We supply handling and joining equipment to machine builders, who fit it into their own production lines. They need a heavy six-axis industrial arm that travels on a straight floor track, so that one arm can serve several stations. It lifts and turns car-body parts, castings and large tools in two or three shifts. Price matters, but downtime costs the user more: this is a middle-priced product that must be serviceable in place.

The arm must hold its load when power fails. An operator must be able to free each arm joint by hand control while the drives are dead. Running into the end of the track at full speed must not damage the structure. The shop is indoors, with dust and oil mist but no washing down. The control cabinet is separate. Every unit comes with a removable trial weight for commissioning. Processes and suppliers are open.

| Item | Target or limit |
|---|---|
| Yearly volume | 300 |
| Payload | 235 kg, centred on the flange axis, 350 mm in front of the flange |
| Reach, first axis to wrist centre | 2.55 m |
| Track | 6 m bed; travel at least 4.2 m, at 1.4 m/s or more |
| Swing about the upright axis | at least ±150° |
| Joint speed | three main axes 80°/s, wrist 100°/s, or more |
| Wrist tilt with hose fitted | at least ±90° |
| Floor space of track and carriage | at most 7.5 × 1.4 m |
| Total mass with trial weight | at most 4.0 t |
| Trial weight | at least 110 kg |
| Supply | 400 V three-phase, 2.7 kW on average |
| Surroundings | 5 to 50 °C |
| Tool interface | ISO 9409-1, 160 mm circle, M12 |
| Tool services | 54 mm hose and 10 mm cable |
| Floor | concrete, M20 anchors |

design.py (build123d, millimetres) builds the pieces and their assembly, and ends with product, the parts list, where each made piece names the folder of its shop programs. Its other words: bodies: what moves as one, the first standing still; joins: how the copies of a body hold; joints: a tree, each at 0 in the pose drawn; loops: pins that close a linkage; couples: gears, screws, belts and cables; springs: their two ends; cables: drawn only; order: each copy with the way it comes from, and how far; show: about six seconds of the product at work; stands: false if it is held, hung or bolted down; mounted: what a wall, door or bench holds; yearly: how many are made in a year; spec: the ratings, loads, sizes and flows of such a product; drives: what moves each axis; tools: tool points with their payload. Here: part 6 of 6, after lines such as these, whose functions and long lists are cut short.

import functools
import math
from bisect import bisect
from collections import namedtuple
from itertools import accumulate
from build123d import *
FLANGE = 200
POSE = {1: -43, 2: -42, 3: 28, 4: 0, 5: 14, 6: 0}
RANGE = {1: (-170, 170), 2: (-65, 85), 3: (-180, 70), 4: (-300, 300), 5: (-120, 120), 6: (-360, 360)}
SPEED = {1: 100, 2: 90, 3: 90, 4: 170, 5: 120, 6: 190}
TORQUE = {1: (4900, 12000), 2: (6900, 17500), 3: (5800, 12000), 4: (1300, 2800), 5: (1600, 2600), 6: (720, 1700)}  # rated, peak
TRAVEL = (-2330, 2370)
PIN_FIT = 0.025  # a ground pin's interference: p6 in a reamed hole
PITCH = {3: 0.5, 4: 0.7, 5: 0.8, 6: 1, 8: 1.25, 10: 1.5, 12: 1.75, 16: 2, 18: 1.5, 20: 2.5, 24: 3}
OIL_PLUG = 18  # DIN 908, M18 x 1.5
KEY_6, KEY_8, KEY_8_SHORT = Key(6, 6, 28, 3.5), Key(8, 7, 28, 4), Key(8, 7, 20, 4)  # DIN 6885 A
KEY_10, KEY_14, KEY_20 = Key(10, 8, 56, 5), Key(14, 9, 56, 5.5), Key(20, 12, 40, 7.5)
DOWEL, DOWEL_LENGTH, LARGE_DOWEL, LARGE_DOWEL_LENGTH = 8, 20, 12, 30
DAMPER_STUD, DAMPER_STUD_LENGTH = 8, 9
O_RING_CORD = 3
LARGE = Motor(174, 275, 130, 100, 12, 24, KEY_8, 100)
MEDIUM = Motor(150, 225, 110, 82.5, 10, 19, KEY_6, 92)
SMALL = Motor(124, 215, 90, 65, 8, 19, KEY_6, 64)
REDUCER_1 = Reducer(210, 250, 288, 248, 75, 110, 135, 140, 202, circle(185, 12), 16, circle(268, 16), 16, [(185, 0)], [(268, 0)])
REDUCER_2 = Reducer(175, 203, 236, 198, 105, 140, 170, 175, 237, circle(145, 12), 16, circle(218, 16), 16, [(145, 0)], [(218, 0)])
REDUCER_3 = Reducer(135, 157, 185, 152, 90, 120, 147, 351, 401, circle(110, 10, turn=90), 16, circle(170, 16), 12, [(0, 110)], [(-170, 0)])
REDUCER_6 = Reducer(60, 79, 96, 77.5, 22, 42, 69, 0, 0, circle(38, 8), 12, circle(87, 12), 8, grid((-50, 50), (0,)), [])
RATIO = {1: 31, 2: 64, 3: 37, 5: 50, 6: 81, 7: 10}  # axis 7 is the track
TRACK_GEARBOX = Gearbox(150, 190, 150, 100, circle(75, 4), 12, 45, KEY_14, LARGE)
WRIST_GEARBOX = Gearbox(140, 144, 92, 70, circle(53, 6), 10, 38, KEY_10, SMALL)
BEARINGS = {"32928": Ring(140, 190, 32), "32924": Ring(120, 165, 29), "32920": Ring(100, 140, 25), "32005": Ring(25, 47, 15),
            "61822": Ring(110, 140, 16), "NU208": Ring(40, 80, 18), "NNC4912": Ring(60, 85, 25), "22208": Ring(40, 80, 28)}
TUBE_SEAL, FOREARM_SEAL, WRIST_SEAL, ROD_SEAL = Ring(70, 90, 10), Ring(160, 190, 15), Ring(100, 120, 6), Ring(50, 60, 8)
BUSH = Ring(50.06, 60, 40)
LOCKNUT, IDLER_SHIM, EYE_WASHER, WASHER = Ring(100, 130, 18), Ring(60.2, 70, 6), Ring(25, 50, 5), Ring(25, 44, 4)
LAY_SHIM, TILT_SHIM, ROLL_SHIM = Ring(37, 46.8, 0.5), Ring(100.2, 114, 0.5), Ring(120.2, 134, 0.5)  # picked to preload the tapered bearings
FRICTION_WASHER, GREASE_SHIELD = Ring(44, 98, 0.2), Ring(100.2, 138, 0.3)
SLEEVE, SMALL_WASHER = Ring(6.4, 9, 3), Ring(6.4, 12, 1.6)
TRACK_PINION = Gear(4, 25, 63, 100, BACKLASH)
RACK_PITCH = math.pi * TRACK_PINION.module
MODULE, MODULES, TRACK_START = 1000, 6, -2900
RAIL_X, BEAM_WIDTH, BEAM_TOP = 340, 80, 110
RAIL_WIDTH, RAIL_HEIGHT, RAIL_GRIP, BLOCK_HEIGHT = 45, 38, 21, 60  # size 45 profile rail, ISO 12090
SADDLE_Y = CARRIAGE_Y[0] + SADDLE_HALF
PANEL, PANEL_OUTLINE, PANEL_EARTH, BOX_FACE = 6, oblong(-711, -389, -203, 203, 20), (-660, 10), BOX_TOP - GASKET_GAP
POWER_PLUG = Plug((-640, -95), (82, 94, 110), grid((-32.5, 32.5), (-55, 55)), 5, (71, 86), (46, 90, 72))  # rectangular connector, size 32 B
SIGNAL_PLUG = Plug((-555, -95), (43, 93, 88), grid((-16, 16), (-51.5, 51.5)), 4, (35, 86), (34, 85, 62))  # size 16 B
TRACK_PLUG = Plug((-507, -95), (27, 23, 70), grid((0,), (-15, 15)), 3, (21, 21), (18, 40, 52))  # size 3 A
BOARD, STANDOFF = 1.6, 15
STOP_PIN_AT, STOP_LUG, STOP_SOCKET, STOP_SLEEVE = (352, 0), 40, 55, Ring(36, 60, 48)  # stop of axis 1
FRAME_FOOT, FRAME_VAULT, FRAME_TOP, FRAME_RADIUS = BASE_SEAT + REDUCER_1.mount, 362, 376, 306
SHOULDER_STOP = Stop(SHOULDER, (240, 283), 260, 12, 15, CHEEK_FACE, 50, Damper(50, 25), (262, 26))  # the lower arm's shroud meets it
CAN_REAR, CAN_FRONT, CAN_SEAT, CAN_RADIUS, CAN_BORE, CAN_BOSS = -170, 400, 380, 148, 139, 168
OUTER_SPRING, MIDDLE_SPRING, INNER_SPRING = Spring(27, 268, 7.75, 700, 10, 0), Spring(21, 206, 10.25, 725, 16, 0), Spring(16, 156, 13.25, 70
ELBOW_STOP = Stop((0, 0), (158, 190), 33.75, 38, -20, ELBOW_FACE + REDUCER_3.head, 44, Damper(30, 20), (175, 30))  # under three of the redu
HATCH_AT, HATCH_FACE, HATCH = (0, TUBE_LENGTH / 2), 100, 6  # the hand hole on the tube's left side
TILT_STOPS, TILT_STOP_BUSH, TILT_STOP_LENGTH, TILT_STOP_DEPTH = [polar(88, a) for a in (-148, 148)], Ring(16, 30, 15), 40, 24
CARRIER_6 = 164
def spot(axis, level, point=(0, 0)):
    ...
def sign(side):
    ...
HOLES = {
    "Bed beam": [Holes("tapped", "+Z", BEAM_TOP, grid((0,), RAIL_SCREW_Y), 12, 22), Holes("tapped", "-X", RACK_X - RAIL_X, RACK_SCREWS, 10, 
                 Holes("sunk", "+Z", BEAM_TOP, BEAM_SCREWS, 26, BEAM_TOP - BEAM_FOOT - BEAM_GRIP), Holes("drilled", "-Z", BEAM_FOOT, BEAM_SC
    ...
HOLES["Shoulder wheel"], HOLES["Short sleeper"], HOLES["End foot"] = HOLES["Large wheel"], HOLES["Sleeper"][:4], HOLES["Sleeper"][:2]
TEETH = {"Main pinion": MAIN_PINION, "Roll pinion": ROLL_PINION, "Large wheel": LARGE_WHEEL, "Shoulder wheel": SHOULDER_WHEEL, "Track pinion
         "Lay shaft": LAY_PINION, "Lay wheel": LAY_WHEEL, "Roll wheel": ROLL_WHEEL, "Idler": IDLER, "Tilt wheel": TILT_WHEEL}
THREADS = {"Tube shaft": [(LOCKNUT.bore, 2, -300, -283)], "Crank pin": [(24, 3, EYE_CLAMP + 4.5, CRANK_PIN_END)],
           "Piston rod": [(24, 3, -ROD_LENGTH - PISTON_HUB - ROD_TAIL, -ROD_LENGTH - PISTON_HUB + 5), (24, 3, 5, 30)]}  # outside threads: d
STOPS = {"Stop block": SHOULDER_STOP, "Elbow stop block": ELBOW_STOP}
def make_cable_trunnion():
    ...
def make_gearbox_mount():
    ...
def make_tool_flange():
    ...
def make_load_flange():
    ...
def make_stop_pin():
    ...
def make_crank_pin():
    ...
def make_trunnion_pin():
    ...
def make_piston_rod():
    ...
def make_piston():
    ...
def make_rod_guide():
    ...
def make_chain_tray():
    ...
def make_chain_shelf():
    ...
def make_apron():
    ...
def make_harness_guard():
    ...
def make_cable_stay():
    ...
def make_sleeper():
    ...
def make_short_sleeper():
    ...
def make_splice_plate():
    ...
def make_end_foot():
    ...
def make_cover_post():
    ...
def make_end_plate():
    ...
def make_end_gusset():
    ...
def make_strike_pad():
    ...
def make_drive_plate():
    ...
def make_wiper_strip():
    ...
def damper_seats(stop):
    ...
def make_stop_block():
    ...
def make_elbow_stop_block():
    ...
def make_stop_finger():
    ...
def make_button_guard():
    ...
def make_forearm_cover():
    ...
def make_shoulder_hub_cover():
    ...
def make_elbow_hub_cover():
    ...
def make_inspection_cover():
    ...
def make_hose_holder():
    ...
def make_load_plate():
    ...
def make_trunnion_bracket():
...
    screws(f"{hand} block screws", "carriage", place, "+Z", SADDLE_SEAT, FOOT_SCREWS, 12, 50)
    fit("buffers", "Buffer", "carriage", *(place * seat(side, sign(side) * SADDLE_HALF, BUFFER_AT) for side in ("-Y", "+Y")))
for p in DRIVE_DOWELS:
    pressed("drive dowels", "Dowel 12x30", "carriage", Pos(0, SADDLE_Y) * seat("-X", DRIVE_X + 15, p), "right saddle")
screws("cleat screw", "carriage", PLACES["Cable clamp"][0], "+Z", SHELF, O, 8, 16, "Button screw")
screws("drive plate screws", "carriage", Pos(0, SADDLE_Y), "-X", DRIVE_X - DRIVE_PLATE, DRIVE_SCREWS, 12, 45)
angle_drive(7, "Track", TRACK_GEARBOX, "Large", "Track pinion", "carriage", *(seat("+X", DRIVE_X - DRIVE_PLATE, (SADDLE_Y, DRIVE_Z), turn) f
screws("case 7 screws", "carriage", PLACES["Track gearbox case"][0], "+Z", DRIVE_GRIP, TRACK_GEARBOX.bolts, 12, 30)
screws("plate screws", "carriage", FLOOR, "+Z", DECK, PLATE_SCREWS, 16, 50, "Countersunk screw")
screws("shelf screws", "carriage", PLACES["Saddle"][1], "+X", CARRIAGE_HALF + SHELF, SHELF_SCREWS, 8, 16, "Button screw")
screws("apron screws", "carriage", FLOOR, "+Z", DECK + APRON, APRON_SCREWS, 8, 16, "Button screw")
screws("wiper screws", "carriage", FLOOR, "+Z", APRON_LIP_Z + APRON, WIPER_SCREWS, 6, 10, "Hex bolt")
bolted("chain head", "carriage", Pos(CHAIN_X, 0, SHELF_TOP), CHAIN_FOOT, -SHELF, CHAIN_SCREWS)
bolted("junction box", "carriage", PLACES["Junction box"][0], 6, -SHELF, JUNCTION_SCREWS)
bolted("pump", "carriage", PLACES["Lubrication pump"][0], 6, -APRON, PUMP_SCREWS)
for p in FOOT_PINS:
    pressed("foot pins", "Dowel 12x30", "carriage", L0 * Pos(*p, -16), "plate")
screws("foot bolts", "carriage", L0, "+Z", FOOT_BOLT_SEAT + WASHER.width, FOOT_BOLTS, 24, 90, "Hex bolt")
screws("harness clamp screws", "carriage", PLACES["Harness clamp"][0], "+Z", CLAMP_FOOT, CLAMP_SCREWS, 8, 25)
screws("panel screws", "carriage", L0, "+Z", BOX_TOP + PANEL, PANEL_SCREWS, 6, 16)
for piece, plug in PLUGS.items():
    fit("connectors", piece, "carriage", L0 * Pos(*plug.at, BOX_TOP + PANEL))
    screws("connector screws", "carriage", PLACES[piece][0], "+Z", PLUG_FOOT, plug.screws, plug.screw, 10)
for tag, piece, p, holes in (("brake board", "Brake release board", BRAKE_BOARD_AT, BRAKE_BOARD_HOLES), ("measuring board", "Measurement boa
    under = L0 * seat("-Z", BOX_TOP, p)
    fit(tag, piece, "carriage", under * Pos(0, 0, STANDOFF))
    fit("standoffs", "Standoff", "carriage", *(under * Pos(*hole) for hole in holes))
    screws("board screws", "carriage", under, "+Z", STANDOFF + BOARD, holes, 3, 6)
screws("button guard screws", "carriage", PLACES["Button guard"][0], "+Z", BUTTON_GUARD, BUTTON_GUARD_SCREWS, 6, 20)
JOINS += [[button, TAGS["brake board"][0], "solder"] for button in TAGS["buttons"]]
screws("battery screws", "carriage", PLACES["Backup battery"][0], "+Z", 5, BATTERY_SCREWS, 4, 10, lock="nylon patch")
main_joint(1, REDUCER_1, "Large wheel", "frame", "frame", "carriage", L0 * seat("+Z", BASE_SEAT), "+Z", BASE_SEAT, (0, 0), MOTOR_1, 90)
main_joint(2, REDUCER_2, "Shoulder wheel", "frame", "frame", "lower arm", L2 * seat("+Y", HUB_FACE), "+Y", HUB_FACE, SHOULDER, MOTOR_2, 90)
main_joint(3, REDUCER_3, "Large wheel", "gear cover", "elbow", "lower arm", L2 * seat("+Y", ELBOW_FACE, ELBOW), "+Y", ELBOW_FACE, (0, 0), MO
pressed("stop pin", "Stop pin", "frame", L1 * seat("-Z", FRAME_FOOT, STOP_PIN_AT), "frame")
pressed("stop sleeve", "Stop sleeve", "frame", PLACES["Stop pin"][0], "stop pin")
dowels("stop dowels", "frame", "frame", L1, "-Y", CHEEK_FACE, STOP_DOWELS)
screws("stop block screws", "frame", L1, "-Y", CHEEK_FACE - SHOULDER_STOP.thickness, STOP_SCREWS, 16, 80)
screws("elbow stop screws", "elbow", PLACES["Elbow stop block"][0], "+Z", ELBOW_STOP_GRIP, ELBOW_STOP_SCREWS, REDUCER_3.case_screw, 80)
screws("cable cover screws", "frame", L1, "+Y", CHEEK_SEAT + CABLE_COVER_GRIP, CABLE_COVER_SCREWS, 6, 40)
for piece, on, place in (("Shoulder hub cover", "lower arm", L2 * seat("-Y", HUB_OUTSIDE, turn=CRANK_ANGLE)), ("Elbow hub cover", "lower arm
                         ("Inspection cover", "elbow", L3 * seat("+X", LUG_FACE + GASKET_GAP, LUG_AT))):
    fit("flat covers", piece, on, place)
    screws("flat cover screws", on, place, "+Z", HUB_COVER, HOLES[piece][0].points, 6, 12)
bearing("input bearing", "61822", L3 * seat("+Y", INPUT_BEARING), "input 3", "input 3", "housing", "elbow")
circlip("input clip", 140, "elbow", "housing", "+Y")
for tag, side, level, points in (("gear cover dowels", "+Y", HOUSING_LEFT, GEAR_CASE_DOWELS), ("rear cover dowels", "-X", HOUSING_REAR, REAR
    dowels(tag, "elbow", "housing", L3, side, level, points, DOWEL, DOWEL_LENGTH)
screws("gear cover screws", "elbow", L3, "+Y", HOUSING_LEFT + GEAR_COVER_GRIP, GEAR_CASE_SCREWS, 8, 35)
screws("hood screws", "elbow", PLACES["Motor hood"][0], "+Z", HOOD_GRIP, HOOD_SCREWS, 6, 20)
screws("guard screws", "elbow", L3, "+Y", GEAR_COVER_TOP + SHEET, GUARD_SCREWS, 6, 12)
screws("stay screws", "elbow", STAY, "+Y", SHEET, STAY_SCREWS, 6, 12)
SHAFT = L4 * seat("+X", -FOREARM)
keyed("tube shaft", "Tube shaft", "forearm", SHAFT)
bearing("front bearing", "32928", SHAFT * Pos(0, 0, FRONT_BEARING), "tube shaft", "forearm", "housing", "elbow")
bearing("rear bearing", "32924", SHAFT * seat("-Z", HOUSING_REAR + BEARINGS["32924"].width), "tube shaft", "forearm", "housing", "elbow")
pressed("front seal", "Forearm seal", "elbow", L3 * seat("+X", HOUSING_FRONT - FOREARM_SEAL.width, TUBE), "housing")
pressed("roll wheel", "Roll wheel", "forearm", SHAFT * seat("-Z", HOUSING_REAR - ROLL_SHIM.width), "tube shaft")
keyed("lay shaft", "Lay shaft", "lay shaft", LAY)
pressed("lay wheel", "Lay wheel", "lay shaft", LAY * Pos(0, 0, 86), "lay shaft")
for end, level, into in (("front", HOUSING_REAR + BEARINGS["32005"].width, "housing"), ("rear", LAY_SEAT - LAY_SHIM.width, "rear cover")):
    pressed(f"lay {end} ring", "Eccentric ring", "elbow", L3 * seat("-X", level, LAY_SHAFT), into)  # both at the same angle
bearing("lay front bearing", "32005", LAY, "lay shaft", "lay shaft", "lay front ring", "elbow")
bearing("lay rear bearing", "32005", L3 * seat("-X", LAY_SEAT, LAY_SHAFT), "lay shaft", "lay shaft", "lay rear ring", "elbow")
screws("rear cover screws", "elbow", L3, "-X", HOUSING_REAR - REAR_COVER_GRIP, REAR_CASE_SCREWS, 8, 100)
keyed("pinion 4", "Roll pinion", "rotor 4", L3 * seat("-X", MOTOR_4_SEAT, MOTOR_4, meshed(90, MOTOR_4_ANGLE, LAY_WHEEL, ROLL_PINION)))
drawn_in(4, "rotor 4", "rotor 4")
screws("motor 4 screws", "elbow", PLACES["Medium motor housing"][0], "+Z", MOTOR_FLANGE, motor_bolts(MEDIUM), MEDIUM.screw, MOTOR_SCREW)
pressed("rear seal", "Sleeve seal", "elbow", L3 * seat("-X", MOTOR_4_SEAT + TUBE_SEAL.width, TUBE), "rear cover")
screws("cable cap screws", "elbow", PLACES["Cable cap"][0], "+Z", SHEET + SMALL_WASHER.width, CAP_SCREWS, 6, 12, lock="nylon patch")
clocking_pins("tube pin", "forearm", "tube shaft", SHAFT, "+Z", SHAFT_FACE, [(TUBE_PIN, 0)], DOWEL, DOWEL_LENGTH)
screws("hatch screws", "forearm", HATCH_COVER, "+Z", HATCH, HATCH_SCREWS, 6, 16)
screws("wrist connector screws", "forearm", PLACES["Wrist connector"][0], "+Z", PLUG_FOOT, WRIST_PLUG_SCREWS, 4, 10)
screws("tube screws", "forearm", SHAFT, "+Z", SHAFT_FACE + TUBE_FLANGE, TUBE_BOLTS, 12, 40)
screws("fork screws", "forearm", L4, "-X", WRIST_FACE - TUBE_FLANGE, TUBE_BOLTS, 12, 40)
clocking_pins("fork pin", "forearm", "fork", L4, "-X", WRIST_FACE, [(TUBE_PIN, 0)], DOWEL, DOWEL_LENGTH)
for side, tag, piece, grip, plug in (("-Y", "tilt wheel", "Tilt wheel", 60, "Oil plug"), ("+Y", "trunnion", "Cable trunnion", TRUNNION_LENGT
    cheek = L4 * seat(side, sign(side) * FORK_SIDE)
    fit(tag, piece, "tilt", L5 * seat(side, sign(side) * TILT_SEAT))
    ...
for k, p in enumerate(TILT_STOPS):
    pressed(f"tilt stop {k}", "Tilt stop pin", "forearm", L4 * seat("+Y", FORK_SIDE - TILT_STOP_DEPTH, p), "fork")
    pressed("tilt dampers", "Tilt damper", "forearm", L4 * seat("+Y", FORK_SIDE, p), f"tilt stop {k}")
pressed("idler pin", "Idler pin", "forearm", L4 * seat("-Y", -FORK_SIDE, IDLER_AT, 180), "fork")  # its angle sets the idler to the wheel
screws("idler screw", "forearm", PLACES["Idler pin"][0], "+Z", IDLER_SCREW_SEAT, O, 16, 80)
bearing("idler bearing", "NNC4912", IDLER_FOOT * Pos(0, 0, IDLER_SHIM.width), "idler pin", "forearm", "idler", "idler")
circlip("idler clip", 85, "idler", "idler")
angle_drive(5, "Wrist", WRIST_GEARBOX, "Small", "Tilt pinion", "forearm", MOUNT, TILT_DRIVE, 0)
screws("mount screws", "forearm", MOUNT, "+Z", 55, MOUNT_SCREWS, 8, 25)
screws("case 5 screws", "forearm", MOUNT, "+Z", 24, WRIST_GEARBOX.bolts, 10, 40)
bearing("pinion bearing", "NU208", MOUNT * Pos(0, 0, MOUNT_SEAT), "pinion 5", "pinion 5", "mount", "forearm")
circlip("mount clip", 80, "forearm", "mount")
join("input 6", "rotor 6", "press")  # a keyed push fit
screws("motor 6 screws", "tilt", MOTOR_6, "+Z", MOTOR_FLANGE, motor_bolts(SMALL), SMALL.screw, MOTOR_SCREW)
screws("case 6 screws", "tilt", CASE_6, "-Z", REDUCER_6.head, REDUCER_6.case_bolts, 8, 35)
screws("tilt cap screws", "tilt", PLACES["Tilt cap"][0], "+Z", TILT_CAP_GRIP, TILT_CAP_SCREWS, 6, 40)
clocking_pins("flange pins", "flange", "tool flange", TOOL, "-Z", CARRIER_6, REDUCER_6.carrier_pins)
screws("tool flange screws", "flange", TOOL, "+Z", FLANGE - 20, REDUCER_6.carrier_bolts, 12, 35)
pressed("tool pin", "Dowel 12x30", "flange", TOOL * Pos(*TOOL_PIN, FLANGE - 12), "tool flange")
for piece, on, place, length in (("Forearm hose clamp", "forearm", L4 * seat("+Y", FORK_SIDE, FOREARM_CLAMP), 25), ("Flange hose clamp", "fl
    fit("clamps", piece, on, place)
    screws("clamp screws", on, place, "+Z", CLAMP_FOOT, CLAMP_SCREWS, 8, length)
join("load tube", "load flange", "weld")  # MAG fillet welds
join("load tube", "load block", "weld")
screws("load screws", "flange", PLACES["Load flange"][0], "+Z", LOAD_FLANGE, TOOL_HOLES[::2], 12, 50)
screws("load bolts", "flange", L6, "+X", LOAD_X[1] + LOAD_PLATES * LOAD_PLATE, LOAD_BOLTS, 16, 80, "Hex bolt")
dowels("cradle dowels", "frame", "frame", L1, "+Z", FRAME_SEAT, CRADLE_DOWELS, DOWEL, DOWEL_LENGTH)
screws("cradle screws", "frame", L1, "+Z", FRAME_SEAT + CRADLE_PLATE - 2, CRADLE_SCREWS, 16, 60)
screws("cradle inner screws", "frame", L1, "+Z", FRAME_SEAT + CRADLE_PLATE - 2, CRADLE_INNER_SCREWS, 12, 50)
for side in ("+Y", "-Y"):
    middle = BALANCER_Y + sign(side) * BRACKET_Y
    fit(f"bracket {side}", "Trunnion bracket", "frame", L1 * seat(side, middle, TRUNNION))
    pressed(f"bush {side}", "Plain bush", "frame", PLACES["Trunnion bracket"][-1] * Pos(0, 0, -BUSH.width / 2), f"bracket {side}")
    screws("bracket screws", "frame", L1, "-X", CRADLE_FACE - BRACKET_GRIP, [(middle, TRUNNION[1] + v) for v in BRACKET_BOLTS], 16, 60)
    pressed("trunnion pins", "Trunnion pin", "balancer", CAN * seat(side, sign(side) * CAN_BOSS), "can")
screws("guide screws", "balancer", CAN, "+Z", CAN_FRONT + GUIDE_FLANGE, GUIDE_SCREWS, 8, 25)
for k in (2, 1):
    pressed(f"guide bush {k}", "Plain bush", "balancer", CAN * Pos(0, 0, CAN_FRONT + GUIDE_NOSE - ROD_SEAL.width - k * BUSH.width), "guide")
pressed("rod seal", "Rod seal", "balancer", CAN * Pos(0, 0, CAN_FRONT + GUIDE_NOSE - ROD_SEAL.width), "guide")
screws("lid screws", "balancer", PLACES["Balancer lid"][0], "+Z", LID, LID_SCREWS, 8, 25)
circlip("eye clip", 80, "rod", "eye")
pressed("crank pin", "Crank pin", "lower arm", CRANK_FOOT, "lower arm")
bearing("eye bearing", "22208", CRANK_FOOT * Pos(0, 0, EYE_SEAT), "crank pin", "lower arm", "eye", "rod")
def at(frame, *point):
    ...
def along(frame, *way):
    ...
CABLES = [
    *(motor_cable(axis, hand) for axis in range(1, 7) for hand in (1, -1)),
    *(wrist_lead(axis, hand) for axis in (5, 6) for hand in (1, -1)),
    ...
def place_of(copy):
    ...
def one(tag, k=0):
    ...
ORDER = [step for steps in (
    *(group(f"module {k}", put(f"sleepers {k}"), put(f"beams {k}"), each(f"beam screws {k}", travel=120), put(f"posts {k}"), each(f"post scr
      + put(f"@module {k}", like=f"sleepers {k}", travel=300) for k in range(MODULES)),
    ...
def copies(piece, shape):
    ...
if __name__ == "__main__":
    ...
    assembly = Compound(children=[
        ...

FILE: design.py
        *copies("Stop pin", make_stop_pin()),  # Stop pin
        *copies("Crank pin", make_crank_pin()),  # Crank pin
        *copies("Trunnion pin", make_trunnion_pin()),  # Trunnion pin
        *copies("Tool flange", make_tool_flange()),  # Tool flange
        *copies("Piston rod", make_piston_rod()),  # Piston rod
        *copies("Cable trunnion", make_cable_trunnion()),  # Cable trunnion
        *copies("Piston", make_piston()),  # Piston
        *copies("Rod guide", make_rod_guide()),  # Rod guide
        *copies("Rod eye", make_rod_eye()),  # Rod eye
        *copies("Trunnion bracket", make_trunnion_bracket()),  # Trunnion bracket
        *copies("Drive plate", make_drive_plate()),  # Drive plate
        *copies("Gearbox mount", make_gearbox_mount()),  # Gearbox mount
        *copies("Bed beam", make_bed_beam()),  # Bed beam
        *copies("Sleeper", make_sleeper()),  # Sleeper
        *copies("Short sleeper", make_short_sleeper()),  # Short sleeper
        *copies("Cover post", make_cover_post()),  # Cover post
        *copies("Splice plate", make_splice_plate()),  # Splice plate
        *copies("End foot", make_end_foot()),  # End foot
        *copies("End plate", make_end_plate()),  # End plate
        *copies("End gusset", make_end_gusset()),  # End gusset
        *copies("Strike pad", make_strike_pad()),  # Strike pad
        *copies("Carriage plate", make_carriage_plate()),  # Carriage plate
        *copies("Chain shelf", make_chain_shelf()),  # Chain shelf
        *copies("Apron", make_apron()),  # Apron
        *copies("Wiper strip", make_wiper_strip()),  # Wiper strip
        *copies("Stop block", make_stop_block()),  # Stop block
        *copies("Elbow stop block", make_elbow_stop_block()),  # Elbow stop block
        *copies("Stop finger", make_stop_finger()),  # Stop finger
        *copies("Load block", make_load_block()),  # Load block
        *copies("Load plate", make_load_plate()),  # Load plate
        *copies("Load flange", make_load_flange()),  # Load flange
        *copies("Load tube", make_load_tube()),  # Load tube
        *copies("Chain tray", make_chain_tray()),  # Chain tray
        *copies("Track cover", make_track_cover()),  # Track cover
        *copies("Shoulder hub cover", make_shoulder_hub_cover()),  # Shoulder hub cover
        *copies("Elbow hub cover", make_elbow_hub_cover()),  # Elbow hub cover
        *copies("Inspection cover", make_inspection_cover()),  # Inspection cover
        *copies("Forearm cover", make_forearm_cover()),  # Forearm cover
        *copies("Connector plate", make_connector_plate()),  # Connector plate
        *copies("Button guard", make_button_guard()),  # Button guard
        *copies("Hose holder", make_hose_holder()),  # Hose holder
        *copies("Harness guard", make_harness_guard()),  # Harness guard
        *copies("Cable stay", make_cable_stay()),  # Cable stay
        *copies("Elbow gear gasket", make_elbow_gear_gasket()),  # Elbow gear gasket
        *copies("Inspection gasket", make_inspection_gasket()),  # Inspection gasket
        *copies("Wrist gasket", make_wrist_gasket()),  # Wrist gasket
        *copies("Balancer gasket", make_balancer_gasket()),  # Balancer gasket
        *copies("Connector plate gasket", make_connector_plate_gasket()),  # Connector plate gasket
        *copies("Cable cap", make_cable_cap()),  # Cable cap
        *copies("Balancer spring", make_balancer_spring()),  # Balancer spring
        *copies("Balancer middle spring", make_balancer_middle_spring()),  # Balancer middle spring
        *copies("Balancer inner spring", make_balancer_inner_spring()),  # Balancer inner spring
        *copies("Brake release board", make_brake_release_board()),  # Brake release board
        *copies("Measurement board", make_measurement_board()),  # Measurement board
        *copies("Large motor housing", make_motor_housing(LARGE)),  # Large motor housing
        *copies("Large motor stator", make_stator(LARGE)),  # Large motor stator
        *copies("Large motor rotor", make_rotor(LARGE)),  # Large motor rotor
        *copies("Large motor brake", make_brake(LARGE)),  # Large motor brake
        *copies("Large motor resolver", make_resolver(LARGE)),  # Large motor resolver
        *copies("Medium motor housing", make_motor_housing(MEDIUM)),  # Medium motor housing
        *copies("Medium motor stator", make_stator(MEDIUM)),  # Medium motor stator
        *copies("Medium motor rotor", make_rotor(MEDIUM)),  # Medium motor rotor
        *copies("Medium motor brake", make_brake(MEDIUM)),  # Medium motor brake
        *copies("Medium motor resolver", make_resolver(MEDIUM)),  # Medium motor resolver
        *copies("Small motor housing", make_motor_housing(SMALL)),  # Small motor housing
        *copies("Small motor stator", make_stator(SMALL)),  # Small motor stator
        *copies("Small motor rotor", make_rotor(SMALL)),  # Small motor rotor
        *copies("Small motor brake", make_brake(SMALL)),  # Small motor brake
        *copies("Small motor resolver", make_resolver(SMALL)),  # Small motor resolver
        *copies("Reducer 1 case", make_reducer_case(REDUCER_1)),  # Reducer 1 case
        *copies("Reducer 1 carrier", make_reducer_carrier(REDUCER_1)),  # Reducer 1 carrier
        *copies("Reducer 1 input", make_reducer_input(REDUCER_1)),  # Reducer 1 input
        *copies("Reducer 2 case", make_reducer_case(REDUCER_2)),  # Reducer 2 case
        *copies("Reducer 2 carrier", make_reducer_carrier(REDUCER_2)),  # Reducer 2 carrier
        *copies("Reducer 2 input", make_reducer_input(REDUCER_2)),  # Reducer 2 input
        *copies("Reducer 3 case", make_reducer_case(REDUCER_3)),  # Reducer 3 case
        *copies("Reducer 3 carrier", make_reducer_carrier(REDUCER_3)),  # Reducer 3 carrier
        *copies("Reducer 3 input", make_elbow_input()),  # Reducer 3 input
        *copies("Reducer 6 case", make_reducer_case(REDUCER_6)),  # Reducer 6 case
        *copies("Reducer 6 carrier", make_reducer_carrier(REDUCER_6)),  # Reducer 6 carrier
        *copies("Reducer 6 input", make_input_gear(SMALL, 50)),  # Reducer 6 input
        *copies("Track gearbox case", make_gearbox_case(TRACK_GEARBOX)),  # Track gearbox case
        *copies("Track gearbox output", make_gearbox_output(TRACK_GEARBOX)),  # Track gearbox output
        *copies("Track gearbox input", make_gearbox_input(TRACK_GEARBOX)),  # Track gearbox input
        *copies("Wrist gearbox case", make_gearbox_case(WRIST_GEARBOX)),  # Wrist gearbox case
        *copies("Wrist gearbox output", make_gearbox_output(WRIST_GEARBOX)),  # Wrist gearbox output
        *copies("Wrist gearbox input", make_gearbox_input(WRIST_GEARBOX)),  # Wrist gearbox input

        *copies("Bearing 32928 inner ring", make_inner_ring("32928")),  # Bearing 32928 inner ring
        *copies("Bearing 32928 outer ring", make_outer_ring("32928")),  # Bearing 32928 outer ring
        *copies("Bearing 32924 inner ring", make_inner_ring("32924")),  # Bearing 32924 inner ring
        *copies("Bearing 32924 outer ring", make_outer_ring("32924")),  # Bearing 32924 outer ring
        *copies("Bearing 32920 inner ring", make_inner_ring("32920")),  # Bearing 32920 inner ring
        *copies("Bearing 32920 outer ring", make_outer_ring("32920")),  # Bearing 32920 outer ring
        *copies("Bearing 32005 inner ring", make_inner_ring("32005")),  # Bearing 32005 inner ring
        *copies("Bearing 32005 outer ring", make_outer_ring("32005")),  # Bearing 32005 outer ring
        *copies("Bearing 61822 inner ring", make_inner_ring("61822")),  # Bearing 61822 inner ring
        *copies("Bearing 61822 outer ring", make_outer_ring("61822")),  # Bearing 61822 outer ring
        *copies("Bearing NU208 inner ring", make_inner_ring("NU208")),  # Bearing NU208 inner ring
        *copies("Bearing NU208 outer ring", make_outer_ring("NU208")),  # Bearing NU208 outer ring
        *copies("Bearing NNC4912 inner ring", make_inner_ring("NNC4912")),  # Bearing NNC4912 inner ring
        *copies("Bearing NNC4912 outer ring", make_outer_ring("NNC4912")),  # Bearing NNC4912 outer ring
        *copies("Bearing 22208 inner ring", make_inner_ring("22208")),  # Bearing 22208 inner ring
        *copies("Bearing 22208 outer ring", make_outer_ring("22208")),  # Bearing 22208 outer ring
        *copies("Rail", make_rail()),  # Rail
        *copies("Guide block", make_guide_block()),  # Guide block
        *copies("Rack", make_rack()),  # Rack
        *copies("Buffer", make_buffer()),  # Buffer
        *copies("Stop sleeve", make_ring(STOP_SLEEVE)),  # Stop sleeve
        *copies("Shoulder damper", make_damper(SHOULDER_STOP.damper)),  # Shoulder damper
        *copies("Elbow damper", make_damper(ELBOW_STOP.damper)),  # Elbow damper
        *copies("Tilt damper", make_ring(TILT_STOP_BUSH)),  # Tilt damper
        *copies("Tilt stop pin", make_dowel(TILT_STOP_BUSH.bore + PIN_FIT, TILT_STOP_LENGTH)),  # Tilt stop pin
        *copies("Cable chain", make_cable_chain()),  # Cable chain
        *copies("Chain anchor", make_chain_anchor()),  # Chain anchor
        *copies("Lubrication pump", make_lubrication_pump()),  # Lubrication pump
        *copies("Oil distributor", make_oil_distributor()),  # Oil distributor
        *copies("Junction box", make_junction_box()),  # Junction box
        *copies("Power connector", make_connector(POWER_PLUG)),  # Power connector
        *copies("Signal connector", make_connector(SIGNAL_PLUG)),  # Signal connector
        *copies("Track connector", make_connector(TRACK_PLUG)),  # Track connector
        *copies("Wrist connector", make_wrist_connector()),  # Wrist connector
        *copies("Cable gland", make_cable_gland()),  # Cable gland
        *copies("Backup battery", make_backup_battery()),  # Backup battery
        *copies("Standoff", make_standoff()),  # Standoff
        *copies("Eye bolt", make_eye_bolt()),  # Eye bolt
        *copies("Oil plug", make_oil_plug()),  # Oil plug
        *copies("Vent plug", make_oil_plug()),  # Vent plug
        *copies("Locknut", make_locknut()),  # Locknut
        *copies("Rack brush", make_rack_brush()),  # Rack brush
        *copies("Earth terminal", make_earth_terminal()),  # Earth terminal
        *copies("Friction washer", make_friction_washer()),  # Friction washer
        *copies("Harness clamp", make_harness_clamp()),  # Harness clamp
        *copies("Brake button", make_push_button()),  # Brake button
        *copies("Forearm hose clamp", make_hose_clamp()),  # Forearm hose clamp
        *copies("Flange hose clamp", make_hose_clamp()),  # Flange hose clamp
        *copies("Sleeve seal", make_lip_seal(TUBE_SEAL)),  # Sleeve seal
        *copies("Forearm seal", make_lip_seal(FOREARM_SEAL)),  # Forearm seal
        *copies("Wrist seal", make_lip_seal(WRIST_SEAL)),  # Wrist seal
        *copies("Rod seal", make_lip_seal(ROD_SEAL)),  # Rod seal
        *copies("Plain bush", make_ring(BUSH)),  # Plain bush
        *copies("Idler shim", make_ring(IDLER_SHIM)),  # Idler shim
        *copies("Eye washer", make_ring(EYE_WASHER)),  # Eye washer
        *copies("Washer M24", make_ring(WASHER)),  # Washer M24
        *copies("Dowel 8x20", make_dowel(DOWEL, DOWEL_LENGTH)),  # Dowel 8x20
        *copies("Dowel 12x30", make_dowel(LARGE_DOWEL, LARGE_DOWEL_LENGTH)),  # Dowel 12x30
        *copies("Diamond pin 8x20", make_diamond_pin(DOWEL, DOWEL_LENGTH)),  # Diamond pin 8x20
        *copies("Diamond pin 12x30", make_diamond_pin(LARGE_DOWEL, LARGE_DOWEL_LENGTH)),  # Diamond pin 12x30
        *copies("Nut M8", make_nut(8)),  # Nut M8
        *copies("Nut M20", make_nut(20)),  # Nut M20
        *copies("Lock nut M8", make_lock_nut(8)),  # Lock nut M8
        *copies("Lock nut M24", make_lock_nut(24)),  # Lock nut M24
        *copies("Set screw M8x8", make_set_screw()),  # Set screw M8x8
        *copies("Cable clamp", make_cable_cleat()),  # Cable clamp
        *copies("Circlip 80", make_circlip(80)),  # Circlip 80
        *copies("Circlip 85", make_circlip(85)),  # Circlip 85
        *copies("Circlip 140", make_circlip(140, offset=0)),  # Circlip 140
        *copies("Lay shim", make_shim(LAY_SHIM)),  # Lay shim
        *copies("Tilt shim", make_shim(TILT_SHIM)),  # Tilt shim
        *copies("Roll shim", make_shim(ROLL_SHIM)),  # Roll shim
        *copies("Grease shield", make_shim(GREASE_SHIELD)),  # Grease shield
        *copies("Spacer sleeve", make_shim(SLEEVE)),  # Spacer sleeve
        *copies("Washer M6", make_shim(SMALL_WASHER)),  # Washer M6
        *copies("Key 6x6x28", make_key(KEY_6)),  # Key 6x6x28
        *copies("Key 8x7x28", make_key(KEY_8)),  # Key 8x7x28
        *copies("Key 8x7x20", make_key(KEY_8_SHORT)),  # Key 8x7x20
        *copies("Key 10x8x56", make_key(KEY_10)),  # Key 10x8x56
        *copies("Key 14x9x56", make_key(KEY_14)),  # Key 14x9x56
        *copies("Key 20x12x40", make_key(KEY_20)),  # Key 20x12x40
        *copies("O-ring 502", make_o_ring(502)),  # O-ring 502
        *copies("O-ring 134", make_o_ring(134)),  # O-ring 134
        *copies("O-ring 402", make_o_ring(402)),  # O-ring 402
        *copies("O-ring 310", make_o_ring(310)),  # O-ring 310
        *copies("O-ring 114", make_o_ring(114)),  # O-ring 114
        *copies("O-ring 94", make_o_ring(94)),  # O-ring 94
        *copies("Button screw M8x16, thread lock", make_screw("Button screw", 8, 16)),  # Button screw M8x16, thread lock
        *copies("Cap screw M3x6, thread lock", make_screw("Cap screw", 3, 6)),  # Cap screw M3x6, thread lock
        *copies("Cap screw M3x10, thread lock", make_screw("Cap screw", 3, 10)),  # Cap screw M3x10, thread lock
        *copies("Cap screw M4x10, thread lock", make_screw("Cap screw", 4, 10)),  # Cap screw M4x10, thread lock
        *copies("Cap screw M4x10, nylon patch", make_screw("Cap screw", 4, 10)),  # Cap screw M4x10, nylon patch
        *copies("Cap screw M5x10, thread lock", make_screw("Cap screw", 5, 10)),  # Cap screw M5x10, thread lock
        *copies("Cap screw M6x12, thread lock", make_screw("Cap screw", 6, 12)),  # Cap screw M6x12, thread lock
        *copies("Cap screw M6x12, nylon patch", make_screw("Cap screw", 6, 12)),  # Cap screw M6x12, nylon patch
        *copies("Cap screw M6x16, thread lock", make_screw("Cap screw", 6, 16)),  # Cap screw M6x16, thread lock
        *copies("Cap screw M6x20, thread lock", make_screw("Cap screw", 6, 20)),  # Cap screw M6x20, thread lock
        *copies("Cap screw M6x40", make_screw("Cap screw", 6, 40)),  # Cap screw M6x40
        *copies("Cap screw M6x100", make_screw("Cap screw", 6, 100)),  # Cap screw M6x100
        *copies("Cap screw M8x20, thread lock", make_screw("Cap screw", 8, 20)),  # Cap screw M8x20, thread lock
        *copies("Cap screw M8x25, thread lock", make_screw("Cap screw", 8, 25)),  # Cap screw M8x25, thread lock
        *copies("Cap screw M8x30", make_screw("Cap screw", 8, 30)),  # Cap screw M8x30
        *copies("Cap screw M8x35", make_screw("Cap screw", 8, 35)),  # Cap screw M8x35
        *copies("Cap screw M8x100", make_screw("Cap screw", 8, 100)),  # Cap screw M8x100
        *copies("Cap screw M10x30, thread lock", make_screw("Cap screw", 10, 30)),  # Cap screw M10x30, thread lock
        *copies("Cap screw M10x40", make_screw("Cap screw", 10, 40)),  # Cap screw M10x40
        *copies("Cap screw M10x140", make_screw("Cap screw", 10, 140)),  # Cap screw M10x140
        *copies("Cap screw M12x30, thread lock", make_screw("Cap screw", 12, 30)),  # Cap screw M12x30, thread lock
        *copies("Cap screw M12x35, thread lock", make_screw("Cap screw", 12, 35)),  # Cap screw M12x35, thread lock
        *copies("Cap screw M12x40, thread lock", make_screw("Cap screw", 12, 40)),  # Cap screw M12x40, thread lock
        *copies("Cap screw M12x45", make_screw("Cap screw", 12, 45)),  # Cap screw M12x45
        *copies("Cap screw M12x50", make_screw("Cap screw", 12, 50)),  # Cap screw M12x50
        *copies("Cap screw M12x80", make_screw("Cap screw", 12, 80)),  # Cap screw M12x80
        *copies("Cap screw M16x45", make_screw("Cap screw", 16, 45)),  # Cap screw M16x45
        *copies("Cap screw M16x50", make_screw("Cap screw", 16, 50)),  # Cap screw M16x50
        *copies("Cap screw M16x60", make_screw("Cap screw", 16, 60)),  # Cap screw M16x60
        *copies("Cap screw M16x80", make_screw("Cap screw", 16, 80)),  # Cap screw M16x80
        *copies("Countersunk screw M8x35", make_screw("Countersunk screw", 8, 35)),  # Countersunk screw M8x35
        *copies("Countersunk screw M16x50", make_screw("Countersunk screw", 16, 50)),  # Countersunk screw M16x50
        *copies("Hex bolt M6x10, thread lock", make_screw("Hex bolt", 6, 10)),  # Hex bolt M6x10, thread lock
        *copies("Hex bolt M16x80", make_screw("Hex bolt", 16, 80)),  # Hex bolt M16x80
        *copies("Hex bolt M20x50", make_screw("Hex bolt", 20, 50)),  # Hex bolt M20x50
        *copies("Hex bolt M24x90", make_screw("Hex bolt", 24, 90)),  # Hex bolt M24x90
    ])

# ---- The product
ORANGE, BLACK, YELLOW = "#e2602f paint", "#2c2c2e paint", "#f7b213 paint"
MADE = [
    ("ductile iron", ORANGE, ["Base", "Frame", "Lower arm", "Elbow housing", "Tube shaft", "Forearm tube", "Wrist fork", "Balancer cradle", "Balancer housing", "Balancer lid", "Tilt housing"]),
    ("ductile iron", BLACK, ["Saddle"]),
    ("aluminium A356", ORANGE, ["Cable cover", "Elbow gear cover", "Motor hood", "Rear gear cover", "Wrist cover", "Tilt cap"]),
    ("case-hardening steel 16MnCr5", "steel", ["Main pinion", "Roll pinion", "Large wheel", "Shoulder wheel", "Track pinion", "Tilt pinion", "Lay shaft", "Lay wheel", "Roll wheel", "Idler", "Tilt wheel"]),
    ("alloy steel 42CrMo4", "steel", ["Idler pin", "Eccentric ring", "Stop pin", "Crank pin", "Trunnion pin", "Tool flange"]),
    ("hardened shaft steel", "steel", ["Piston rod"]),
    ("steel C45", "blackened steel", ["Cable trunnion", "Piston", "Rod guide", "Rod eye", "Trunnion bracket", "Drive plate", "Stop finger"]),
    ("aluminium 7075-T6", "aluminium", ["Gearbox mount"]),
    ("mild steel S235", BLACK, ["Bed beam", "Sleeper", "Short sleeper", "Cover post", "Splice plate", "End foot", "End plate", "End gusset", "Strike pad", "Carriage plate", "Chain shelf", "Apron", "Wiper strip", "Stop block", "Elbow stop block"]),
    ("mild steel S235", YELLOW, ["Load block", "Load plate"]),
    ("mild steel S235", "#ecd23c paint", ["Load flange", "Load tube"]),
    ("steel DC01", "#55525c paint", ["Chain tray"]),
    ("aluminium 5052-H32", ORANGE, ["Track cover", "Shoulder hub cover", "Elbow hub cover", "Inspection cover", "Forearm cover"]),
    ("mild steel S235", "zinc steel", ["Connector plate", "Button guard"]),
    ("mild steel S235", "#9a8578 paint", ["Hose holder"]),
    ("stainless steel 304", "stainless steel", ["Harness guard", "Cable stay"]),
    ("rubber NBR", "black rubber", ["Elbow gear gasket", "Inspection gasket", "Wrist gasket", "Balancer gasket", "Connector plate gasket"]),
    ("ABS", "#e2602f plastic", ["Cable cap"]),
    ("spring steel", "blackened steel", ["Balancer spring", "Balancer middle spring", "Balancer inner spring"]),
    ("FR4", "green plastic", ["Brake release board", "Measurement board"]),
]


def unit(bought, finish, grams, **more):
    """The pieces of one bought unit, with the mass of each."""
    return {piece: {"bought": bought, "finish": finish, "material": "steel", "grams": mass, **more} for piece, mass in grams.items()}


def thread(male, d, side, level, depth, point=(0, 0), pitch=None):
    return {"male": male, "d": d, "pitch": pitch or PITCH[d], "from": spot(side, level, point), "to": spot(side, level - sign(side) * depth, point)}


def motor_unit(size, rating, grams):
    pieces = unit(f"AC servo motor 400 V {rating}, with resolver and thermistor", "steel", dict(zip((f"{size} motor {part}" for part in ("housing", "stator", "rotor", "brake", "resolver")), grams)))
    pieces[f"{size} motor housing"].update(finish=ORANGE, material="aluminium")
    pieces[f"{size} motor stator"].update(finish="copper")
    return pieces


def reducer_unit(axis, kind, finish, grams):
    pieces = unit(f"{kind}, ratio {RATIO[axis]}:1, with angular contact main bearings and seals", "steel", dict(zip((f"Reducer {axis} {part}" for part in ("case", "carrier", "input")), grams)))
    pieces[f"Reducer {axis} case"].update(finish=finish)
    return pieces


def bearing_unit(number, kind, grams):
    return unit("{} bearing {}, {:g} x {:g} x {:g}".format(kind, number, *BEARINGS[number]), "steel", {f"Bearing {number} {ring} ring": grams / 2 for ring in ("inner", "outer")})


# Cap screws are of class 12.9, and tightened to 70% of their proof load; in aluminium threads, to 35%.
STANDARD = {"Cap screw": "ISO4762", "Button screw": "ISO7380", "Hex bolt": "ISO4017", "Set screw": "ISO4026", "Dowel": "ISO2338", "Nut": "ISO4032", "Lock nut": "ISO7040", "Washer": "ISO7089"}
PIECES = {
    **{name: {"folder": name.lower().replace(" ", "_"), "material": material, "finish": finish} for material, finish, names in MADE for name in names},
    **motor_unit("Large", "5 kW continuous, 32 N m rated, 95 N m peak, 1.45 N m/A, 88 V at 1000 rpm, up to 4000 rpm in short moves, 24 V holding brake 60 N m", (4500, 8500, 6500, 2200, 300)),
    **motor_unit("Medium", "4 kW, 21 N m rated, 70 N m peak, up to 2000 rpm, 24 V holding brake 55 N m", (2900, 5200, 4100, 2100, 300)),
    **motor_unit("Small", "2.5 kW, 14 N m rated, 36 N m peak, up to 3000 rpm, 24 V holding brake 20 N m", (1900, 3200, 2300, 900, 300)),
    **reducer_unit(1, "hollow cycloidal reducer of the RV-500C class, 4900 N m", ORANGE, (58000, 82000, 3500)),
    **reducer_unit(2, "hollow cycloidal reducer of the RV-700 class, 7000 N m", "#4a2622 paint", (42000, 56000, 4000)),
    **reducer_unit(3, "hollow cycloidal reducer of the RV-550 class, 5800 N m", ORANGE, (21000, 33000, 9000)),
    **reducer_unit(6, "cycloidal reducer of the RV-100N class, 1000 N m", "steel", (4800, 4400, 400)),
    **unit("right-angle planetary gearbox size 150, ratio 10:1, 600 N m", "#2c2c2e paint", {"Track gearbox case": 17000, "Track gearbox output": 4000, "Track gearbox input": 1000}),
    **unit("right-angle planetary gearbox size 140, ratio 50:1, 650 N m rated, 1300 N m peak, 2 minutes of play", "steel", {"Wrist gearbox case": 9500, "Wrist gearbox output": 2400, "Wrist gearbox input": 500}),
    **bearing_unit("32928", "tapered roller", 2550), **bearing_unit("32924", "tapered roller", 1800), **bearing_unit("32920", "tapered roller", 1150), **bearing_unit("32005", "tapered roller", 110),
    **bearing_unit("61822", "deep groove ball", 600), **bearing_unit("NU208", "clearance C4 cylindrical roller", 370), **bearing_unit("NNC4912", "clearance C3 double row full complement cylindrical roller", 490),
    **bearing_unit("22208", "sealed (BS2-2208-2RS) spherical roller", 570),
    **unit("profile rail size 45, holes at 105, matched set 6000 long", "steel", {"Rail": 62400}), **unit("flanged guide block for profile rail size 45", "steel", {"Guide block": 2700}),
    **unit("hardened and ground rack, module 4, 39 x 39, matched set 6000 long", "blackened steel", {"Rack": 62400}),
    **unit("cellular polyurethane buffer 100 x 100, M12 stud", "#4d4d55 plastic", {"Buffer": 600}, material="rubber", threads=[thread(True, 12, "+Z", 0, 20)]),
    **unit("polyurethane buffer 50 x 25, 90 Shore A, on a steel disc with M8 stud", "black rubber", {"Shoulder damper": 85}, material="rubber", threads=[thread(True, DAMPER_STUD, "+Z", 0, DAMPER_STUD_LENGTH)]),
    **unit("polyurethane buffer 30 x 20, 90 Shore A, on a steel disc with M8 stud", "black rubber", {"Elbow damper": 28}, material="rubber", threads=[thread(True, DAMPER_STUD, "+Z", 0, DAMPER_STUD_LENGTH)]),
    **unit("polyurethane buffer sleeve 36 x 60 x 48, 90 Shore A", "black rubber", {"Stop sleeve": 105}, material="rubber"),
    **unit("polyurethane buffer sleeve 16 x 30 x 15, 90 Shore A", "black rubber", {"Tilt damper": 9}, material="rubber"),
    **unit("hardened and ground dowel 16 p6 x 40", "steel", {"Tilt stop pin": 62}),
    **unit("hardened diamond locating pin 8 x 20, shank p6", "steel", {"Diamond pin 8x20": 6}), **unit("hardened diamond locating pin 12 x 30, shank p6", "steel", {"Diamond pin 12x30": 22}),
    **unit("cable chain 126 x 64, radius 125, 32 links", "#3a3a3c plastic", {"Cable chain": 7000}, material="PA6"),
    **unit("end bracket for the fixed end of the cable chain", "zinc steel", {"Chain anchor": 290}),
    **unit("lubrication pump 24 V 12 W with 0.8 l reservoir", "#b4b0b8 paint", {"Lubrication pump": 1800}),
    **unit("oil distributor with filter, M8 stud", "zinc steel", {"Oil distributor": 600}, threads=[thread(True, 8, "+Z", 0, 14)]),
    **unit("junction box 200 x 70 x 90 with terminals and glands", ORANGE, {"Junction box": 1100}, material="aluminium"),
    **unit("modular rectangular connector size 32 B, 28 contacts 830 V 40 A, 8 brake contacts and earth, socket with hooded plug", "grey paint", {"Power connector": 1400}, material="aluminium"),
    **unit("rectangular connector size 16 B, 32 contacts and earth, 500 V 16 A, socket with hooded plug", "grey paint", {"Signal connector": 650}, material="aluminium"),
    **unit("rectangular connector size 3 A, 12 contacts, socket with hooded plug", "grey paint", {"Track connector": 110}, material="aluminium"),
    **unit("modular connector in a screening shell with a foot, 8 contacts 830 V 40 A and 20 signal contacts, socket with plug", "grey paint", {"Wrist connector": 210}, material="aluminium"),
    **unit("cable gland M18x1.5 for 7 to 11 mm", "steel", {"Cable gland": 45}, material="brass", threads=[thread(True, OIL_PLUG, "+Z", 0, HATCH + 2)]),
    **unit("primary lithium memory pack 7.2 V 17 Ah with protection, in a holder", "black plastic", {"Backup battery": 220}, material="ABS"),
    **unit("sealed push button 12 mm, 24 V 2 A, with solder pins", "black plastic", {"Brake button": 6}, material="PA6"),
    **unit("hexagon spacer M3 x 15, male and female", "brass", {"Standoff": 3}, material="brass", threads=[thread(True, 3, "+Z", 0, PANEL), thread(False, 3, "+Z", STANDOFF, 7)]),
    **unit("conduit clamp 54 on a foot, bright", "aluminium", {"Forearm hose clamp": 520}, material="aluminium"),
    **unit("conduit clamp 54 on a foot, black", "#2c2c2e paint", {"Flange hose clamp": 520}, material="aluminium"),
    **unit("split harness clamp 60 on a foot, rubber-lined", "aluminium", {"Harness clamp": 380}, material="aluminium"),
    **unit("lifting eye bolt DIN 580 M16", YELLOW, {"Eye bolt": 280}, threads=[thread(True, 16, "+Z", 0, 27)]),
    **unit("oil plug DIN 908 M18x1.5 with sealing ring", "zinc steel", {"Oil plug": 30}, threads=[thread(True, OIL_PLUG, "+Z", 0, 10.5)]),
    **unit("vent plug M18x1.5 with membrane", "zinc steel", {"Vent plug": 25}, threads=[thread(True, OIL_PLUG, "+Z", 0, 10.5)]),
    **unit("round oiling brush 30, M8 stud", "brass", {"Rack brush": 130}, material="brass", threads=[thread(True, 8, "+Z", 0, 12)]),
    **unit("earth bolt M6 with toothed washer and ring lug", "zinc steel", {"Earth terminal": 10}, threads=[thread(True, 6, "+Z", 0, 6)]),
    **unit("twin cable clamp 7 and 12 on a foot", "aluminium", {"Cable clamp": 110}, material="aluminium"),
    **unit("diamond-coated friction washer 44 x 98 x 0.2", "steel", {"Friction washer": 8}),
    **unit("shim ring 37 x 47, 0.1 to 1 thick", "steel", {"Lay shim": 3}), **unit("shim ring 100 x 114, 0.1 to 1 thick", "steel", {"Tilt shim": 9}),
    **unit("shim ring 120 x 134, 0.1 to 1 thick", "steel", {"Roll shim": 11}), **unit("sheet steel sealing ring (Nilos type) for bearing 32920", "zinc steel", {"Grease shield": 17}),
    **unit("circlip DIN 472 80 x 2.5", "blackened steel", {"Circlip 80": 22}, material="spring steel", flexible=True), **unit("circlip DIN 472 85 x 3", "blackened steel", {"Circlip 85": 25}, material="spring steel", flexible=True),
    **unit("circlip for bores, light series SB 140 x 2.5", "blackened steel", {"Circlip 140": 33}, material="spring steel", flexible=True),
    **unit("spacer sleeve 6.4 x 9 x 3", "zinc steel", {"Spacer sleeve": 1}),
    **unit("self-locking bearing nut M100x2", "blackened steel", {"Locknut": 700}, threads=[thread(False, LOCKNUT.bore, "-Z", 0, LOCKNUT.width, pitch=2)]),
    **unit("bronze plain bush 50 x 60 x 40", "bronze", {"Plain bush": 300}, material="bronze"),
    **unit("spacer ring 60 x 70 x 6", "steel", {"Idler shim": 47}), **unit("heavy washer 25 x 50 x 5", "zinc steel", {"Eye washer": 57}),
    **{name: {"bought": "radial shaft seal {} x {} x {} FKM".format(*seal), "material": "rubber FKM", "finish": "black rubber"}
       for name, seal in (("Sleeve seal", TUBE_SEAL), ("Forearm seal", FOREARM_SEAL), ("Wrist seal", WRIST_SEAL), ("Rod seal", ROD_SEAL))},
    **{name: {"bought": f"ORING {name.split()[1]}x{O_RING_CORD}"} for name in PLACES if name.startswith("O-ring")},
    **{name: {"bought": f"parallel key DIN 6885 A {name.split()[1]}", "material": "steel", "finish": "steel"} for name in PLACES if name.startswith("Key")},
    **{name: {"bought": f"{STANDARD[kind]} M{d}x{length}"} for name, (kind, d, length) in SCREWS.items() if kind in STANDARD},
    **unit("countersunk socket screw ISO 10642 M16x50", "blackened steel", {"Countersunk screw M16x50": 85}, threads=[thread(True, 16, "-Z", -50, 41)]),
    **unit("countersunk socket screw ISO 10642 M8x35", "blackened steel", {"Countersunk screw M8x35": 14}, threads=[thread(True, 8, "-Z", -35, 30)]),
    **{name: {"bought": f"{STANDARD[kind]} {size}"} for name in PLACES for kind, _, size in [name.rpartition(" ")] if kind in STANDARD},
}
BOUGHT_HOLES = {"Guide block": BLOCK_HOLES, "Track gearbox case": gearbox_holes(TRACK_GEARBOX), "Wrist gearbox case": gearbox_holes(WRIST_GEARBOX), "Reducer 6 case": FLANGE_REDUCER_HOLES,
                "Track gearbox output": output_holes(), "Wrist gearbox output": output_holes(), "Large motor rotor": rotor_holes(LARGE), "Medium motor rotor": rotor_holes(MEDIUM),
                **{f"Reducer {axis} carrier": carrier_holes(r) for axis, r in ((1, REDUCER_1), (2, REDUCER_2), (3, REDUCER_3), (6, REDUCER_6))},
                **{f"Reducer {axis} input": input_holes(r) for axis, r in ((1, REDUCER_1), (2, REDUCER_2), (3, REDUCER_3))}}
for name, table in {**HOLES, **BOUGHT_HOLES}.items():
    if tapped := [thread(False, h.d, h.side, h.level, h.depth, p) for h in table if h.kind.startswith("tapped") for p in h.points]:
        PIECES[name]["threads"] = tapped
for name, stop in STOPS.items():
    PIECES[name]["threads"] = [{"male": False, "d": DAMPER_STUD, "pitch": PITCH[DAMPER_STUD], "from": place.position, "to": at(place, 0, 0, -DAMPER_STUD_LENGTH - 1)} for place in damper_seats(stop)]
for name, threads in THREADS.items():
    PIECES[name].setdefault("threads", []).extend(thread(True, d, "-Z", start, end - start, pitch=pitch) for d, pitch, start, end in threads)


def hinge(name, on, moves, frame, way=(0, 0, 1), **more):
    return {"name": name, "type": "hinge", "on": on, "moves": moves, "at": frame.position, "axis": along(frame, *way), **more}


def main_axis(axis, on, moves, frame, way):
    return hinge(f"axis {axis}", on, moves, frame, way, range=[end - POSE[axis] for end in RANGE[axis]])


def spindle(tag, on, way=1):
    """A shaft that has a body and a joint of its own name."""
    return hinge(tag, on, tag, place_of(one(tag)), (0, 0, way))


def gears(follows, drive, follower, driver):
    teeth = [TEETH[one(tag).rpartition("-")[0]].teeth for tag in (follower, driver)]
    return {"follows": follows, "drive": drive, "ratio": -teeth[1] / teeth[0], "between": [one(follower), one(driver)]}


def geared_unit(axis, follows, drive):
    return {"follows": follows, "drive": drive, "ratio": RATIO[axis], "between": [one(f"input {axis}"), one(f"carrier {axis}")], "unit": True}


def pose(track, *angles, seconds):
    return {"move": {"track": track, **{f"axis {axis}": angle - POSE[axis] for axis, angle in enumerate(angles, 1)}}, "seconds": seconds}


product = {
    "name": "Six-axis industrial robot arm on a linear floor track",
    "yearly": 300,
    "pieces": PIECES,
    "bodies": BODIES,
    "joins": JOINS,

    # The ranges are the controller's. The damped stops of the track and of axes 1, 2, 3 and 5 lie just past them; they bear a drive's peak torque, and are renewed after a crash at speed.
    # They hold for the bare flange: this hose and its holder leave axis 5 only -104 degrees at worst, and don't follow axes 4 and 6 all the way
    "joints": [
        {"name": "track", "type": "slide", "on": "bed", "moves": "carriage", "at": [0, SADDLE_Y, BEAM_TOP + RAIL_HEIGHT], "axis": [0, 1, 0], "range": TRAVEL},
        main_axis(1, "carriage", "frame", L1 * Pos(0, 0, FRAME_FOOT), (0, 0, 1)), main_axis(2, "frame", "lower arm", L2, (0, 1, 0)), main_axis(3, "lower arm", "elbow", L3, (0, 1, 0)),
        main_axis(4, "elbow", "forearm", SHAFT, (0, 0, 1)), main_axis(5, "forearm", "tilt", L5, (0, 1, 0)), main_axis(6, "tilt", "flange", L6 * Pos(CARRIER_6, 0), (1, 0, 0)),
        spindle("pinion 7", "carriage"), spindle("rotor 7", "carriage"), spindle("input 1", "frame"), spindle("rotor 1", "frame"), spindle("input 2", "frame"), spindle("rotor 2", "frame"),
        spindle("input 3", "elbow"), spindle("rotor 3", "elbow"), spindle("lay shaft", "elbow", -1), spindle("rotor 4", "elbow", -1),
        spindle("idler", "forearm", -1), spindle("pinion 5", "forearm", -1), spindle("rotor 5", "forearm"), spindle("rotor 6", "tilt", -1),
        hinge("balancer swing", "frame", "balancer", CAN, (0, 1, 0)),
        {"name": "balancer stroke", "type": "slide", "on": "balancer", "moves": "rod", "at": at(CAN, 0, 0, CAN_FRONT), "axis": along(CAN, 0, 0, 1)},
    ],
    "loops": [{"between": ["rod", "lower arm"], "at": place_of(one("eye")).position, "axis": along(L2, 0, 1, 0)}],
    "couples": [
        {"follows": "pinion 7", "drive": "track", "ratio": -360 / (TRACK_PINION.teeth * RACK_PITCH), "between": [one("pinion 7"), one("rack")]},
        geared_unit(7, "rotor 7", "pinion 7"),
        *(couple for axis in (1, 2, 3) for couple in (geared_unit(axis, f"input {axis}", f"axis {axis}"), gears(f"rotor {axis}", f"input {axis}", f"pinion {axis}", f"wheel {axis}"))),
        gears("lay shaft", "axis 4", "lay shaft", "roll wheel"), gears("rotor 4", "lay shaft", "pinion 4", "lay wheel"),
        gears("idler", "axis 5", "idler", "tilt wheel"), gears("pinion 5", "idler", "pinion 5", "idler"), geared_unit(5, "rotor 5", "pinion 5"),
        geared_unit(6, "rotor 6", "axis 6"),
    ],
    # With 235 kg at 550 from the wrist centre, axis 2 holds up to 13.5 kN m, of which the balancer leaves just under 6.9 to the drive at worst, near 40 degrees; axis 3 holds 5.4 and axis 5 holds 1.3 kN m.
    "drives": [
        {"joint": "track", "by": [one("motor 7", 1), one("rotor 7")], "rated": 5500, "peak": 12000, "speed": 1600, "brake": True},
        *({"joint": f"axis {axis}", "by": [one(f"motor {axis}", 1), one(f"rotor {axis}")], "rated": TORQUE[axis][0], "peak": TORQUE[axis][1], "speed": SPEED[axis], "brake": True} for axis in POSE),
    ],
    "springs": [{"copy": copy, "from": ["rod", place_of(copy).position], "to": ["balancer", at(CAN, 0, 0, CAN_SEAT - spring.floor)]}
                for copy, spring in zip(TAGS["springs"], (OUTER_SPRING, MIDDLE_SPRING, INNER_SPRING))],
    "tools": [{"on": one("tool flange"), "at": at(L6, FLANGE, 0, 0), "payload_kg": 235}],
    "cables": CABLES,
    "order": ORDER,
    "show": [pose(-500, -80, 25, 20, 0, 45, 0, seconds=1.6), pose(300, -10, -15, 0, 60, 50, -120, seconds=1.4), pose(1900, 85, 25, 15, 0, 50, 170, seconds=2),
             pose(0, *POSE.values(), seconds=2.2)],
    "stands": False,
    "mounted": [copy for k in range(MODULES) for copy in TAGS[f"sleepers {k}"]] + TAGS["near foot"] + TAGS["far foot"],  # by M20 anchors, which come with the floor
    # here gear cases, motors and connector plate are sealed, but the cable ways and the base's underside are open
    "spec": {"grams": 3395000, "volts": 400, "watts": 2700, "celsius": [5, 50], "ambient": 50},
}
